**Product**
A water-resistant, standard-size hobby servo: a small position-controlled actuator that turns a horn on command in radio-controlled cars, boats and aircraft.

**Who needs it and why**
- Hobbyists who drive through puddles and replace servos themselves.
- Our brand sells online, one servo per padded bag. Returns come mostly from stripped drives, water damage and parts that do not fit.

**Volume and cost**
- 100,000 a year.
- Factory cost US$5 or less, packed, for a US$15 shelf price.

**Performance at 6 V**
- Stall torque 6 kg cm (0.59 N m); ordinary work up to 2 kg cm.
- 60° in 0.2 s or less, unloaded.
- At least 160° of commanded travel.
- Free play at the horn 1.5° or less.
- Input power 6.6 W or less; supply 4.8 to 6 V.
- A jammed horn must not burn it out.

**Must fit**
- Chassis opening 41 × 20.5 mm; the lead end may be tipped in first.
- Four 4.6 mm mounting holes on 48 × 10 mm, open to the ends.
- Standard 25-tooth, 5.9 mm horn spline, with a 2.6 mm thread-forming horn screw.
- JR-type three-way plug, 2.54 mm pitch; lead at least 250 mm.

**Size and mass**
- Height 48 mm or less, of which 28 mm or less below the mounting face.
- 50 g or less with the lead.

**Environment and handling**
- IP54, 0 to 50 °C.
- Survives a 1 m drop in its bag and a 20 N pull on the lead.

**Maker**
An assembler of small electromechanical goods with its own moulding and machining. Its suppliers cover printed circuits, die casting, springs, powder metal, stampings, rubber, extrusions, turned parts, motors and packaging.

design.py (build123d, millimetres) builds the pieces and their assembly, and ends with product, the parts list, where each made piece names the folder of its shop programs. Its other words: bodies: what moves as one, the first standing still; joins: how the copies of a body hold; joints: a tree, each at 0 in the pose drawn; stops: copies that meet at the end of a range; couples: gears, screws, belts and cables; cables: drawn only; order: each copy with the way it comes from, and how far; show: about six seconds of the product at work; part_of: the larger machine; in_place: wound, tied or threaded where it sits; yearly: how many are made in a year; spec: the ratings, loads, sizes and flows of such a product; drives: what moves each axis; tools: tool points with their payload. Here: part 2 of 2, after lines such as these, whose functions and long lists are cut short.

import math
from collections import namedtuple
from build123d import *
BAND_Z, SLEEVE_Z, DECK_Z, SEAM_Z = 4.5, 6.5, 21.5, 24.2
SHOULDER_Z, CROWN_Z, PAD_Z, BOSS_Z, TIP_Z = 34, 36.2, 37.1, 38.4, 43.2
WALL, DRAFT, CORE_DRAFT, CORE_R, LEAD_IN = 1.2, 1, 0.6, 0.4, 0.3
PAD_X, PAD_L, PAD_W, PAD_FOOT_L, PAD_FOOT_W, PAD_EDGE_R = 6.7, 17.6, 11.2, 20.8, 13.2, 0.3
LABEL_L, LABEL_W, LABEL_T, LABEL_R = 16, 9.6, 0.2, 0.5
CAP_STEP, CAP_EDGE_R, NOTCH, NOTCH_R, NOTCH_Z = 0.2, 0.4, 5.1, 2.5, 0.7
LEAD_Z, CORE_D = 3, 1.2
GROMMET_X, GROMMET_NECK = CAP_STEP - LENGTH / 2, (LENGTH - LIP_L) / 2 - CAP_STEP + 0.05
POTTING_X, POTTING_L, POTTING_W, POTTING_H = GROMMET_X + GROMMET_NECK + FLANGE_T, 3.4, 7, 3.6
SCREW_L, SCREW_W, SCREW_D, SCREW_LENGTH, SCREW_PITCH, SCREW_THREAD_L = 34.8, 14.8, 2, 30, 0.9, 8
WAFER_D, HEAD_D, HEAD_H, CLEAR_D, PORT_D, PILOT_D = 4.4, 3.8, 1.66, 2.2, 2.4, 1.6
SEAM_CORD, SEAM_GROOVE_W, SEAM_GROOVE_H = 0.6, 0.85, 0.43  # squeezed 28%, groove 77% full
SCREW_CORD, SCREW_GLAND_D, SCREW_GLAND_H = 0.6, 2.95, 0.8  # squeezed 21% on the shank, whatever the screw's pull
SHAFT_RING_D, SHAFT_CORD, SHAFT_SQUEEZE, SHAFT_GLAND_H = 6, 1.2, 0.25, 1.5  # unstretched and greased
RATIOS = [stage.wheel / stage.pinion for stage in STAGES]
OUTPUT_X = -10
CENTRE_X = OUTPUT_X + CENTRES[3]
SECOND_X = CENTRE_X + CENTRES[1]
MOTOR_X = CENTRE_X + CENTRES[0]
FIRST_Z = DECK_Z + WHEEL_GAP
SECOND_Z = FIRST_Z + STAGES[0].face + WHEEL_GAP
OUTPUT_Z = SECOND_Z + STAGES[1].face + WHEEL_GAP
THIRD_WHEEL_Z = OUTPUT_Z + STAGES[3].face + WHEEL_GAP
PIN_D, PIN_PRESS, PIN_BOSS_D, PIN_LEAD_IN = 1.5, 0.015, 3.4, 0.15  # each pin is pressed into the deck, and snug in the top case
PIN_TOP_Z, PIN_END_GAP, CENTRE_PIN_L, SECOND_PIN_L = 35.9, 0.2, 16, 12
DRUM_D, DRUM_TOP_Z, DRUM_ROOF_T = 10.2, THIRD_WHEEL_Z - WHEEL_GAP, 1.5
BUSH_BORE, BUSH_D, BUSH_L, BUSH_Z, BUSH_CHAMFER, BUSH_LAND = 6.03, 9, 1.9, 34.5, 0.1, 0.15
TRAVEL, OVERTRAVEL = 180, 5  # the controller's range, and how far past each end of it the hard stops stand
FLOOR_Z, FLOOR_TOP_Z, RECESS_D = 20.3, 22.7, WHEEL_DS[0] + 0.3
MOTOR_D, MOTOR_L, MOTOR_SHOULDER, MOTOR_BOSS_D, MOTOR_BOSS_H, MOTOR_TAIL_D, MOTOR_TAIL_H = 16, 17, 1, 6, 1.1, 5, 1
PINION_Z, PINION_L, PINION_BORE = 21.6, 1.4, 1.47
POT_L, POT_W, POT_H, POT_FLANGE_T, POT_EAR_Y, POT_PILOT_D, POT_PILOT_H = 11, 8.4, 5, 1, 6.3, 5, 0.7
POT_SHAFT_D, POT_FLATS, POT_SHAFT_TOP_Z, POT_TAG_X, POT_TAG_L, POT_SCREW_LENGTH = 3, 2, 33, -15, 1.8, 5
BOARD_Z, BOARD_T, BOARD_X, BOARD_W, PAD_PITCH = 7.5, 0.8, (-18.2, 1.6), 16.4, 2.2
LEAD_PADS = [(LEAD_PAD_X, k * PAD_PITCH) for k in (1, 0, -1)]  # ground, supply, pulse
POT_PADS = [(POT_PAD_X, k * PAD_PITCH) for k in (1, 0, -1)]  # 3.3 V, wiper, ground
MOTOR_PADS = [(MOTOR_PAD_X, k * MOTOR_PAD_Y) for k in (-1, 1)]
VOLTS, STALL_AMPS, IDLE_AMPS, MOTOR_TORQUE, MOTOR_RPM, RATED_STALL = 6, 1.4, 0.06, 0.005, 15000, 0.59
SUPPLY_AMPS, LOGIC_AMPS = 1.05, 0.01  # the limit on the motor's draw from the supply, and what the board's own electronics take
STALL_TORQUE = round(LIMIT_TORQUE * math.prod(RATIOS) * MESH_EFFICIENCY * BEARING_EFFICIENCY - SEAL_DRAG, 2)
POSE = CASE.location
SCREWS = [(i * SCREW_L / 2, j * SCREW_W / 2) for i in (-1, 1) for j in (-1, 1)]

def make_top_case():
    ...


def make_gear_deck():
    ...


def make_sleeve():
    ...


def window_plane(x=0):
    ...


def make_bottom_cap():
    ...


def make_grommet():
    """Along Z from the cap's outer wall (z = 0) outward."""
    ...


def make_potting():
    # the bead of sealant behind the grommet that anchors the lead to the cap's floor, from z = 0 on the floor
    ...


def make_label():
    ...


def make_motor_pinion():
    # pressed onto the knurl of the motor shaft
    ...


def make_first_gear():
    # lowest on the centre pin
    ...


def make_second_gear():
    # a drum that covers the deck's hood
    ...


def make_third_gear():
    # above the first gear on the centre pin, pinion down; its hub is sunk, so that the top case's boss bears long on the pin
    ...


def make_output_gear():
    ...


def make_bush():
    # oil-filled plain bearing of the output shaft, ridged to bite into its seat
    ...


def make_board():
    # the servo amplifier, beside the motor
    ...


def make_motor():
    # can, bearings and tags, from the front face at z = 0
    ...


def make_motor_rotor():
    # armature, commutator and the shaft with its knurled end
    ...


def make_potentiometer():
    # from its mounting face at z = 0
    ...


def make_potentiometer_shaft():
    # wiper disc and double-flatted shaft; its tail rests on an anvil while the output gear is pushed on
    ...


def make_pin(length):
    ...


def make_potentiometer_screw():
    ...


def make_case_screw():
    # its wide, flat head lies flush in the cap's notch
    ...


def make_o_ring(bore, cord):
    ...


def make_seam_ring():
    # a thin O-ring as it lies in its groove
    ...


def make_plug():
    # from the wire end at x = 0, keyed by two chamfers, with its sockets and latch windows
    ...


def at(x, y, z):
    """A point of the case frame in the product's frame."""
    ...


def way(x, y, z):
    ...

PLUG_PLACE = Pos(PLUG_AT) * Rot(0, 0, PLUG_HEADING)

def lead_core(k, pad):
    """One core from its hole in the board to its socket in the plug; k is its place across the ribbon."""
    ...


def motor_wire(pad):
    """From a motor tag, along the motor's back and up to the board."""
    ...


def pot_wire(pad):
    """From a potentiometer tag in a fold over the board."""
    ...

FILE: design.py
if __name__ == "__main__":
    seam_ring, screw_ring = make_seam_ring(), make_o_ring(SCREW_D, SCREW_CORD)
    case_screw, pot_screw = make_case_screw(), make_potentiometer_screw()
    assembly = Compound(children=[
        POSE * make_gear_deck(),  # Gear deck-1
        POSE * make_top_case(),  # Top case-1
        POSE * Pos(0, 0, SLEEVE_Z) * make_sleeve(),  # Sleeve-1
        POSE * make_bottom_cap(),  # Bottom cap-1
        POSE * window_plane(GROMMET_X).reverse().location * make_grommet(),  # Grommet-1
        POSE * Pos(POTTING_X, 0, WALL) * make_potting(),  # Potting-1
        POSE * Pos(PAD_X, 0, PAD_Z - LABEL_T) * make_label(),  # Label-1
        POSE * Pos(OUTPUT_X, 0, OUTPUT_Z) * make_output_gear(),  # Output gear-1
        POSE * Pos(CENTRE_X, 0, OUTPUT_Z) * make_third_gear(),  # Third gear-1
        POSE * Pos(SECOND_X, 0, SECOND_Z) * make_second_gear(),  # Second gear-1
        POSE * Pos(CENTRE_X, 0, FIRST_Z) * make_first_gear(),  # First gear-1
        POSE * Pos(MOTOR_X, 0, PINION_Z) * make_motor_pinion(),  # Motor pinion-1
        POSE * Pos(CENTRE_X, 0, PIN_TOP_Z - CENTRE_PIN_L) * make_pin(CENTRE_PIN_L),  # Centre pin-1
        POSE * Pos(SECOND_X, 0, PIN_TOP_Z - SECOND_PIN_L) * make_pin(SECOND_PIN_L),  # Second pin-1
        POSE * Pos(OUTPUT_X, 0, BUSH_Z) * make_bush(),  # Bush-1
        POSE * Pos(MOTOR_X, 0, FLOOR_Z) * make_motor(),  # Motor-1
        POSE * Pos(MOTOR_X, 0, FLOOR_Z) * make_motor_rotor(),  # Motor rotor-1
        POSE * Pos(OUTPUT_X, 0, FLOOR_Z) * make_potentiometer(),  # Potentiometer-1
        POSE * Pos(OUTPUT_X, 0, FLOOR_Z) * make_potentiometer_shaft(),  # Potentiometer shaft-1
        *[POSE * Pos(OUTPUT_X, side * POT_EAR_Y, FLOOR_Z - POT_FLANGE_T) * Rot(180, 0, 0) * pot_screw for side in (-1, 1)],  # Potentiometer screw
        POSE * Pos(0, 0, BOARD_Z) * make_board(),  # Board-1
        POSE * Pos(OUTPUT_X, 0, BUSH_Z + BUSH_L + SHAFT_GLAND_H / 2) * make_o_ring(SHAFT_RING_D, SHAFT_CORD),  # Shaft ring-1
        *[POSE * Pos(0, 0, z + side * SEAM_GROOVE_H / 2) * seam_ring for z, side in ((SEAM_Z, -1), (DECK_Z, 1), (SLEEVE_Z, -1))],  # Seam ring
        *[POSE * Pos(x, y, NOTCH_Z + SCREW_GLAND_H / 2) * screw_ring for x, y in SCREWS],  # Screw ring
        *[POSE * Pos(x, y, NOTCH_Z) * Rot(180, 0, 0) * case_screw for x, y in SCREWS],  # Case screw
        PLUG_PLACE * make_plug(),  # Plug-1
    ])

UP, DOWN = way(0, 0, 1), way(0, 0, -1)
MOTOR = f"brushed DC motor {MOTOR_D} x {MOTOR_L}, {VOLTS} V 1.9 W, {MOTOR_RPM} rpm, stall {MOTOR_TORQUE * 1000:g} mNm at {STALL_AMPS} A, knurled shaft"
POT = "servo potentiometer 5k linear, 220 degrees, flanged, 3 mm double-flat through shaft with end float"
BLACK = {"material": "PA6-GF30", "finish": "black plastic"}

product = {
    "name": "Water-resistant standard hobby servo, 6 kg cm",
    "yearly": 100000,
    "part_of": "radio-controlled model",
    "pieces": {
        "Top case": {"folder": "top_case", **BLACK},
        "Gear deck": {"folder": "gear_deck", **BLACK},
        "Bottom cap": {"folder": "bottom_cap", **BLACK},
        "Sleeve": {"folder": "sleeve", "material": "aluminium 6063-T6", "finish": "#f2f2f4 anodised aluminium"},
        "Grommet": {"folder": "grommet", "material": "rubber EPDM", "finish": "black rubber"},
        "Label": {"folder": "label", "material": "PET", "finish": "#3f5aa8 plastic"},
        # Output, third and second gear are glass-filled and greased, since unfilled teeth would strip: at the rated torque their roots bear
        # 85, 76 and 71 MPa with the notch, a tenth more at the current limit, against 130 (PBT) and 110 (moist PA6). The first gear's bear 47.
        "Output gear": {"folder": "output_gear", "material": "PBT-GF30", "finish": "white plastic"},
        "Third gear": {"folder": "third_gear", "material": "PA6-GF30", "finish": "white plastic"},
        "Second gear": {"folder": "second_gear", "material": "PBT-GF30", "finish": "white plastic"},
        "First gear": {"folder": "first_gear", "material": "acetal (POM)", "finish": "white plastic"},
        "Motor pinion": {"folder": "motor_pinion", "material": "PA6", "finish": "black plastic"},
        "Bush": {"folder": "bush", "material": "sintered bronze", "finish": "bronze"},
        "Board": {"folder": "board", "material": "FR4", "finish": "green plastic"},
        "Centre pin": {"bought": f"hardened and ground dowel pin ISO 8734 {PIN_D} x {CENTRE_PIN_L}", "material": "bearing steel 100Cr6", "finish": "steel", "grams": 0.2},
        "Second pin": {"bought": f"hardened and ground dowel pin ISO 8734 {PIN_D} x {SECOND_PIN_L}", "material": "bearing steel 100Cr6", "finish": "steel", "grams": 0.14},
        "Motor": {"bought": MOTOR, "material": "steel DC01", "finish": "zinc steel", "grams": 10},
        "Motor rotor": {"bought": MOTOR, "material": "steel C45", "finish": "copper", "grams": 5},
        "Potentiometer": {"bought": POT, "material": "PBT-GF30", "finish": "black plastic", "grams": 1.2},
        "Potentiometer shaft": {"bought": POT, "material": "acetal (POM)", "finish": "black plastic", "grams": 0.2},
        "Potentiometer screw": {"bought": f"TAPPING {SCREW_D}x{POT_SCREW_LENGTH}"},
        # The case screws have a plain shank where their rings seal.
        "Case screw": {"bought": f"wafer-head thread-forming screw {SCREW_D} x {SCREW_LENGTH}, head {WAFER_D}, cross recess PH0",
                       "material": "cold-heading steel C10C", "finish": "zinc steel", "grams": 0.8,
                       "threads": [{"male": True, "d": SCREW_D, "pitch": -SCREW_PITCH, "from": [0, 0, SCREW_THREAD_L - SCREW_LENGTH], "to": [0, 0, -SCREW_LENGTH]}]},
        "Shaft ring": {"bought": f"ORING {SHAFT_RING_D}x{SHAFT_CORD}", "material": "rubber NBR"},
        "Screw ring": {"bought": f"ORING {SCREW_D}x{SCREW_CORD}", "material": "rubber NBR"},
        "Seam ring": {"bought": f"watch-case O-ring 34 x {SEAM_CORD} NBR, cord within 0.04, stretched into its groove", "material": "rubber NBR", "finish": "black rubber", "grams": 0.04},
        "Potting": {"bought": "neutral-cure adhesive sealant, one bead", "material": "silicone", "finish": "white rubber", "grams": 0.1},
        "Plug": {"bought": "JR servo plug 6 V 3 A, 3 crimp sockets at 2.54 mm", "material": "PBT-GF30", "finish": "black plastic", "grams": 0.6},
    },
    "bodies": {
        "case": ["Gear deck-1"],
        "output": ["Output gear-1", "Potentiometer shaft-1"],
        "third gear": ["Third gear-1"],
        "second gear": ["Second gear-1"],
        "first gear": ["First gear-1"],
        "rotor": ["Motor rotor-1", "Motor pinion-1"],
    },
    "joins": [
        ["Bush-1", "Top case-1", "press"],
        ["Motor pinion-1", "Motor rotor-1", "press"],
        ["Potentiometer shaft-1", "Output gear-1", "press"],
        ["Centre pin-1", "Gear deck-1", "press"],
        ["Second pin-1", "Gear deck-1", "press"],
        ["Board-1", "Gear deck-1", "press"],
        # The motor's glue conducts heat, and fills the gap to the sleeve's bore.
        ["Motor-1", "Gear deck-1", "glue"],
        ["Motor-1", "Sleeve-1", "glue"],
        ["Potting-1", "Bottom cap-1", "glue"],
        ["Label-1", "Top case-1", "glue"],
        ["Grommet-1", "Bottom cap-1", "snap"],
    ],
    "joints": [
        {"name": "output", "type": "hinge", "on": "case", "moves": "output", "at": at(OUTPUT_X, 0, BUSH_Z), "axis": UP, "range": [-TRAVEL / 2, TRAVEL / 2]},
        {"name": "third gear", "type": "hinge", "on": "case", "moves": "third gear", "at": at(CENTRE_X, 0, THIRD_WHEEL_Z), "axis": UP},
        {"name": "second gear", "type": "hinge", "on": "case", "moves": "second gear", "at": at(SECOND_X, 0, DRUM_TOP_Z), "axis": UP},
        {"name": "first gear", "type": "hinge", "on": "case", "moves": "first gear", "at": at(CENTRE_X, 0, SECOND_Z), "axis": UP},
        {"name": "rotor", "type": "hinge", "on": "case", "moves": "rotor", "at": at(MOTOR_X, 0, FLOOR_Z), "axis": UP},
    ],
    "stops": [{"joint": "output", "at": side * (TRAVEL / 2 + OVERTRAVEL), "between": ["Output gear-1", "Top case-1"]} for side in (-1, 1)],
    "couples": [
        {"follows": "third gear", "drive": "output", "ratio": -RATIOS[3], "between": ["Third gear-1", "Output gear-1"]},
        {"follows": "second gear", "drive": "third gear", "ratio": -RATIOS[2], "between": ["Second gear-1", "Third gear-1"]},
        {"follows": "first gear", "drive": "second gear", "ratio": -RATIOS[1], "between": ["First gear-1", "Second gear-1"]},
        {"follows": "rotor", "drive": "first gear", "ratio": -RATIOS[0], "between": ["Motor pinion-1", "First gear-1"]},
    ],
    # A third of the stall torque is the working load.
    "drives": [{"joint": "output", "by": ["Motor-1", "Motor rotor-1"], "rated": 0.2, "peak": STALL_TORQUE,
                "speed": round(MOTOR_RPM * 6 / math.prod(RATIOS)), "brake": False}],
    # The rating is 6 kg in the hole of the user's horn at 10 mm radius. It is lifted at the current limit, but no longer held
    # once a lasting stall brings HOLD_AMPS: 0.27 W, which the sleeve gives off. The load that it moves briskly is 2 kg.
    "tools": [{"on": "Output gear-1", "at": at(OUTPUT_X, 10, TIP_Z), "payload_kg": 6}],
    # Rail +6V: 4.8 to 6 V from the receiver by the red and black cores to J1, 1.06 A at the limit; it feeds the bridge Q1 to Q4 (4 A) and U1.
    # Rail +3V3: from the regulator U1, 250 mA at most, 10 mA used; it feeds the controller U2 and the potentiometer.
    # Motor: the bridge, which also brakes it, by two red wires from M1; four outputs of U2 switch its gates, and an analogue input reads the shunt R2.
    # Potentiometer: analogue input of U2, by three wires from RV1.
    # Command: the white core to J1 and through R1 to the timer input of U2. There is no holding brake, stop button or fan.
    "cables": [
        *[{"d": CORE_D, "finish": f"{colour} plastic", "through": lead_core(k, pad)} for k, pad, colour in zip((1, 0, -1), LEAD_PADS, ("black", "red", "white"))],
        *[{"d": 0.9, "finish": "red plastic", "through": motor_wire(pad)} for pad in MOTOR_PADS],
        *[{"d": 0.6, "finish": f"{colour} plastic", "through": pot_wire(pad)} for pad, colour in zip(POT_PADS, ("orange", "yellow", "blue"))],
    ],
    "order": [
        {"put": ["Gear deck-1"]},
        {"put": ["Centre pin-1", "Second pin-1"], "from": UP, "travel": 12},
        {"put": ["Potentiometer-1", "Potentiometer shaft-1"], "from": DOWN, "travel": 28},
        {"put": ["Potentiometer screw-1", "Potentiometer screw-2"], "from": DOWN, "travel": 20},
        {"group": "motor", "steps": [{"put": ["Motor-1", "Motor rotor-1"]}, {"put": ["Motor pinion-1"], "from": UP, "travel": 5}]},
        {"put": ["@motor"], "from": DOWN, "travel": 20},
        # Gears and shaft ring are greased; potentiometer and lug go together at mid-travel.
        {"put": ["First gear-1"], "from": UP, "travel": 16},
        {"put": ["Second gear-1"], "from": UP, "travel": 15},
        {"put": ["Output gear-1"], "from": UP, "travel": 15},
        {"put": ["Third gear-1"], "from": UP, "travel": 20},
        {"put": ["Seam ring-1"], "from": UP, "travel": 25},
        # The bush is soaked in oil before it is pressed in.
        {"group": "top", "steps": [{"put": ["Top case-1"]}, {"put": ["Shaft ring-1"], "from": DOWN, "travel": 16}, {"put": ["Bush-1"], "from": DOWN, "travel": 16}]},
        {"put": ["@top"], "from": UP, "travel": 22},
        {"put": ["Seam ring-2"], "from": DOWN, "travel": 22},
        {"put": ["Sleeve-1"], "from": DOWN, "travel": 22},
        # The board comes with its wires, the lead threaded through the grommet in the cap; the motor's tags are soldered in the open.
        {"put": ["Board-1"], "from": DOWN, "travel": 8},
        # The cap slides up the lead while the potting is wet.
        {"group": "cap", "steps": [{"put": ["Bottom cap-1"]}, {"put": ["Grommet-1"], "from": way(-1, 0, 0), "travel": 6},
                                   {"put": ["Seam ring-3"], "from": UP, "travel": 5}, {"put": ["Potting-1"], "in_place": "poured"}]},
        {"put": ["@cap"], "from": DOWN, "travel": 10},
        {"put": [f"Screw ring-{n}" for n in range(1, 5)], "from": DOWN, "travel": 5},
        {"put": [f"Case screw-{n}" for n in range(1, 5)], "from": DOWN, "travel": 34},
        {"put": ["Label-1"], "from": UP, "travel": 10},
        {"put": ["Plug-1"], "from": [0, 0, 1], "travel": 10},
    ],
    "show": [{"move": {"output": 60}, "seconds": 1}, {"move": {"output": -60}, "seconds": 1.5}, {"move": {"output": 88}, "seconds": 1.5},
             {"move": {"output": -88}, "seconds": 1.5}, {"move": {"output": 0}, "seconds": 1}],
    "spec": {"grams": 45, "volts": VOLTS, "watts": round(VOLTS * (SUPPLY_AMPS + LOGIC_AMPS), 1), "ip": 54,
             "loads": [{"joint": "output", "newton_metres": RATED_STALL}]},
}
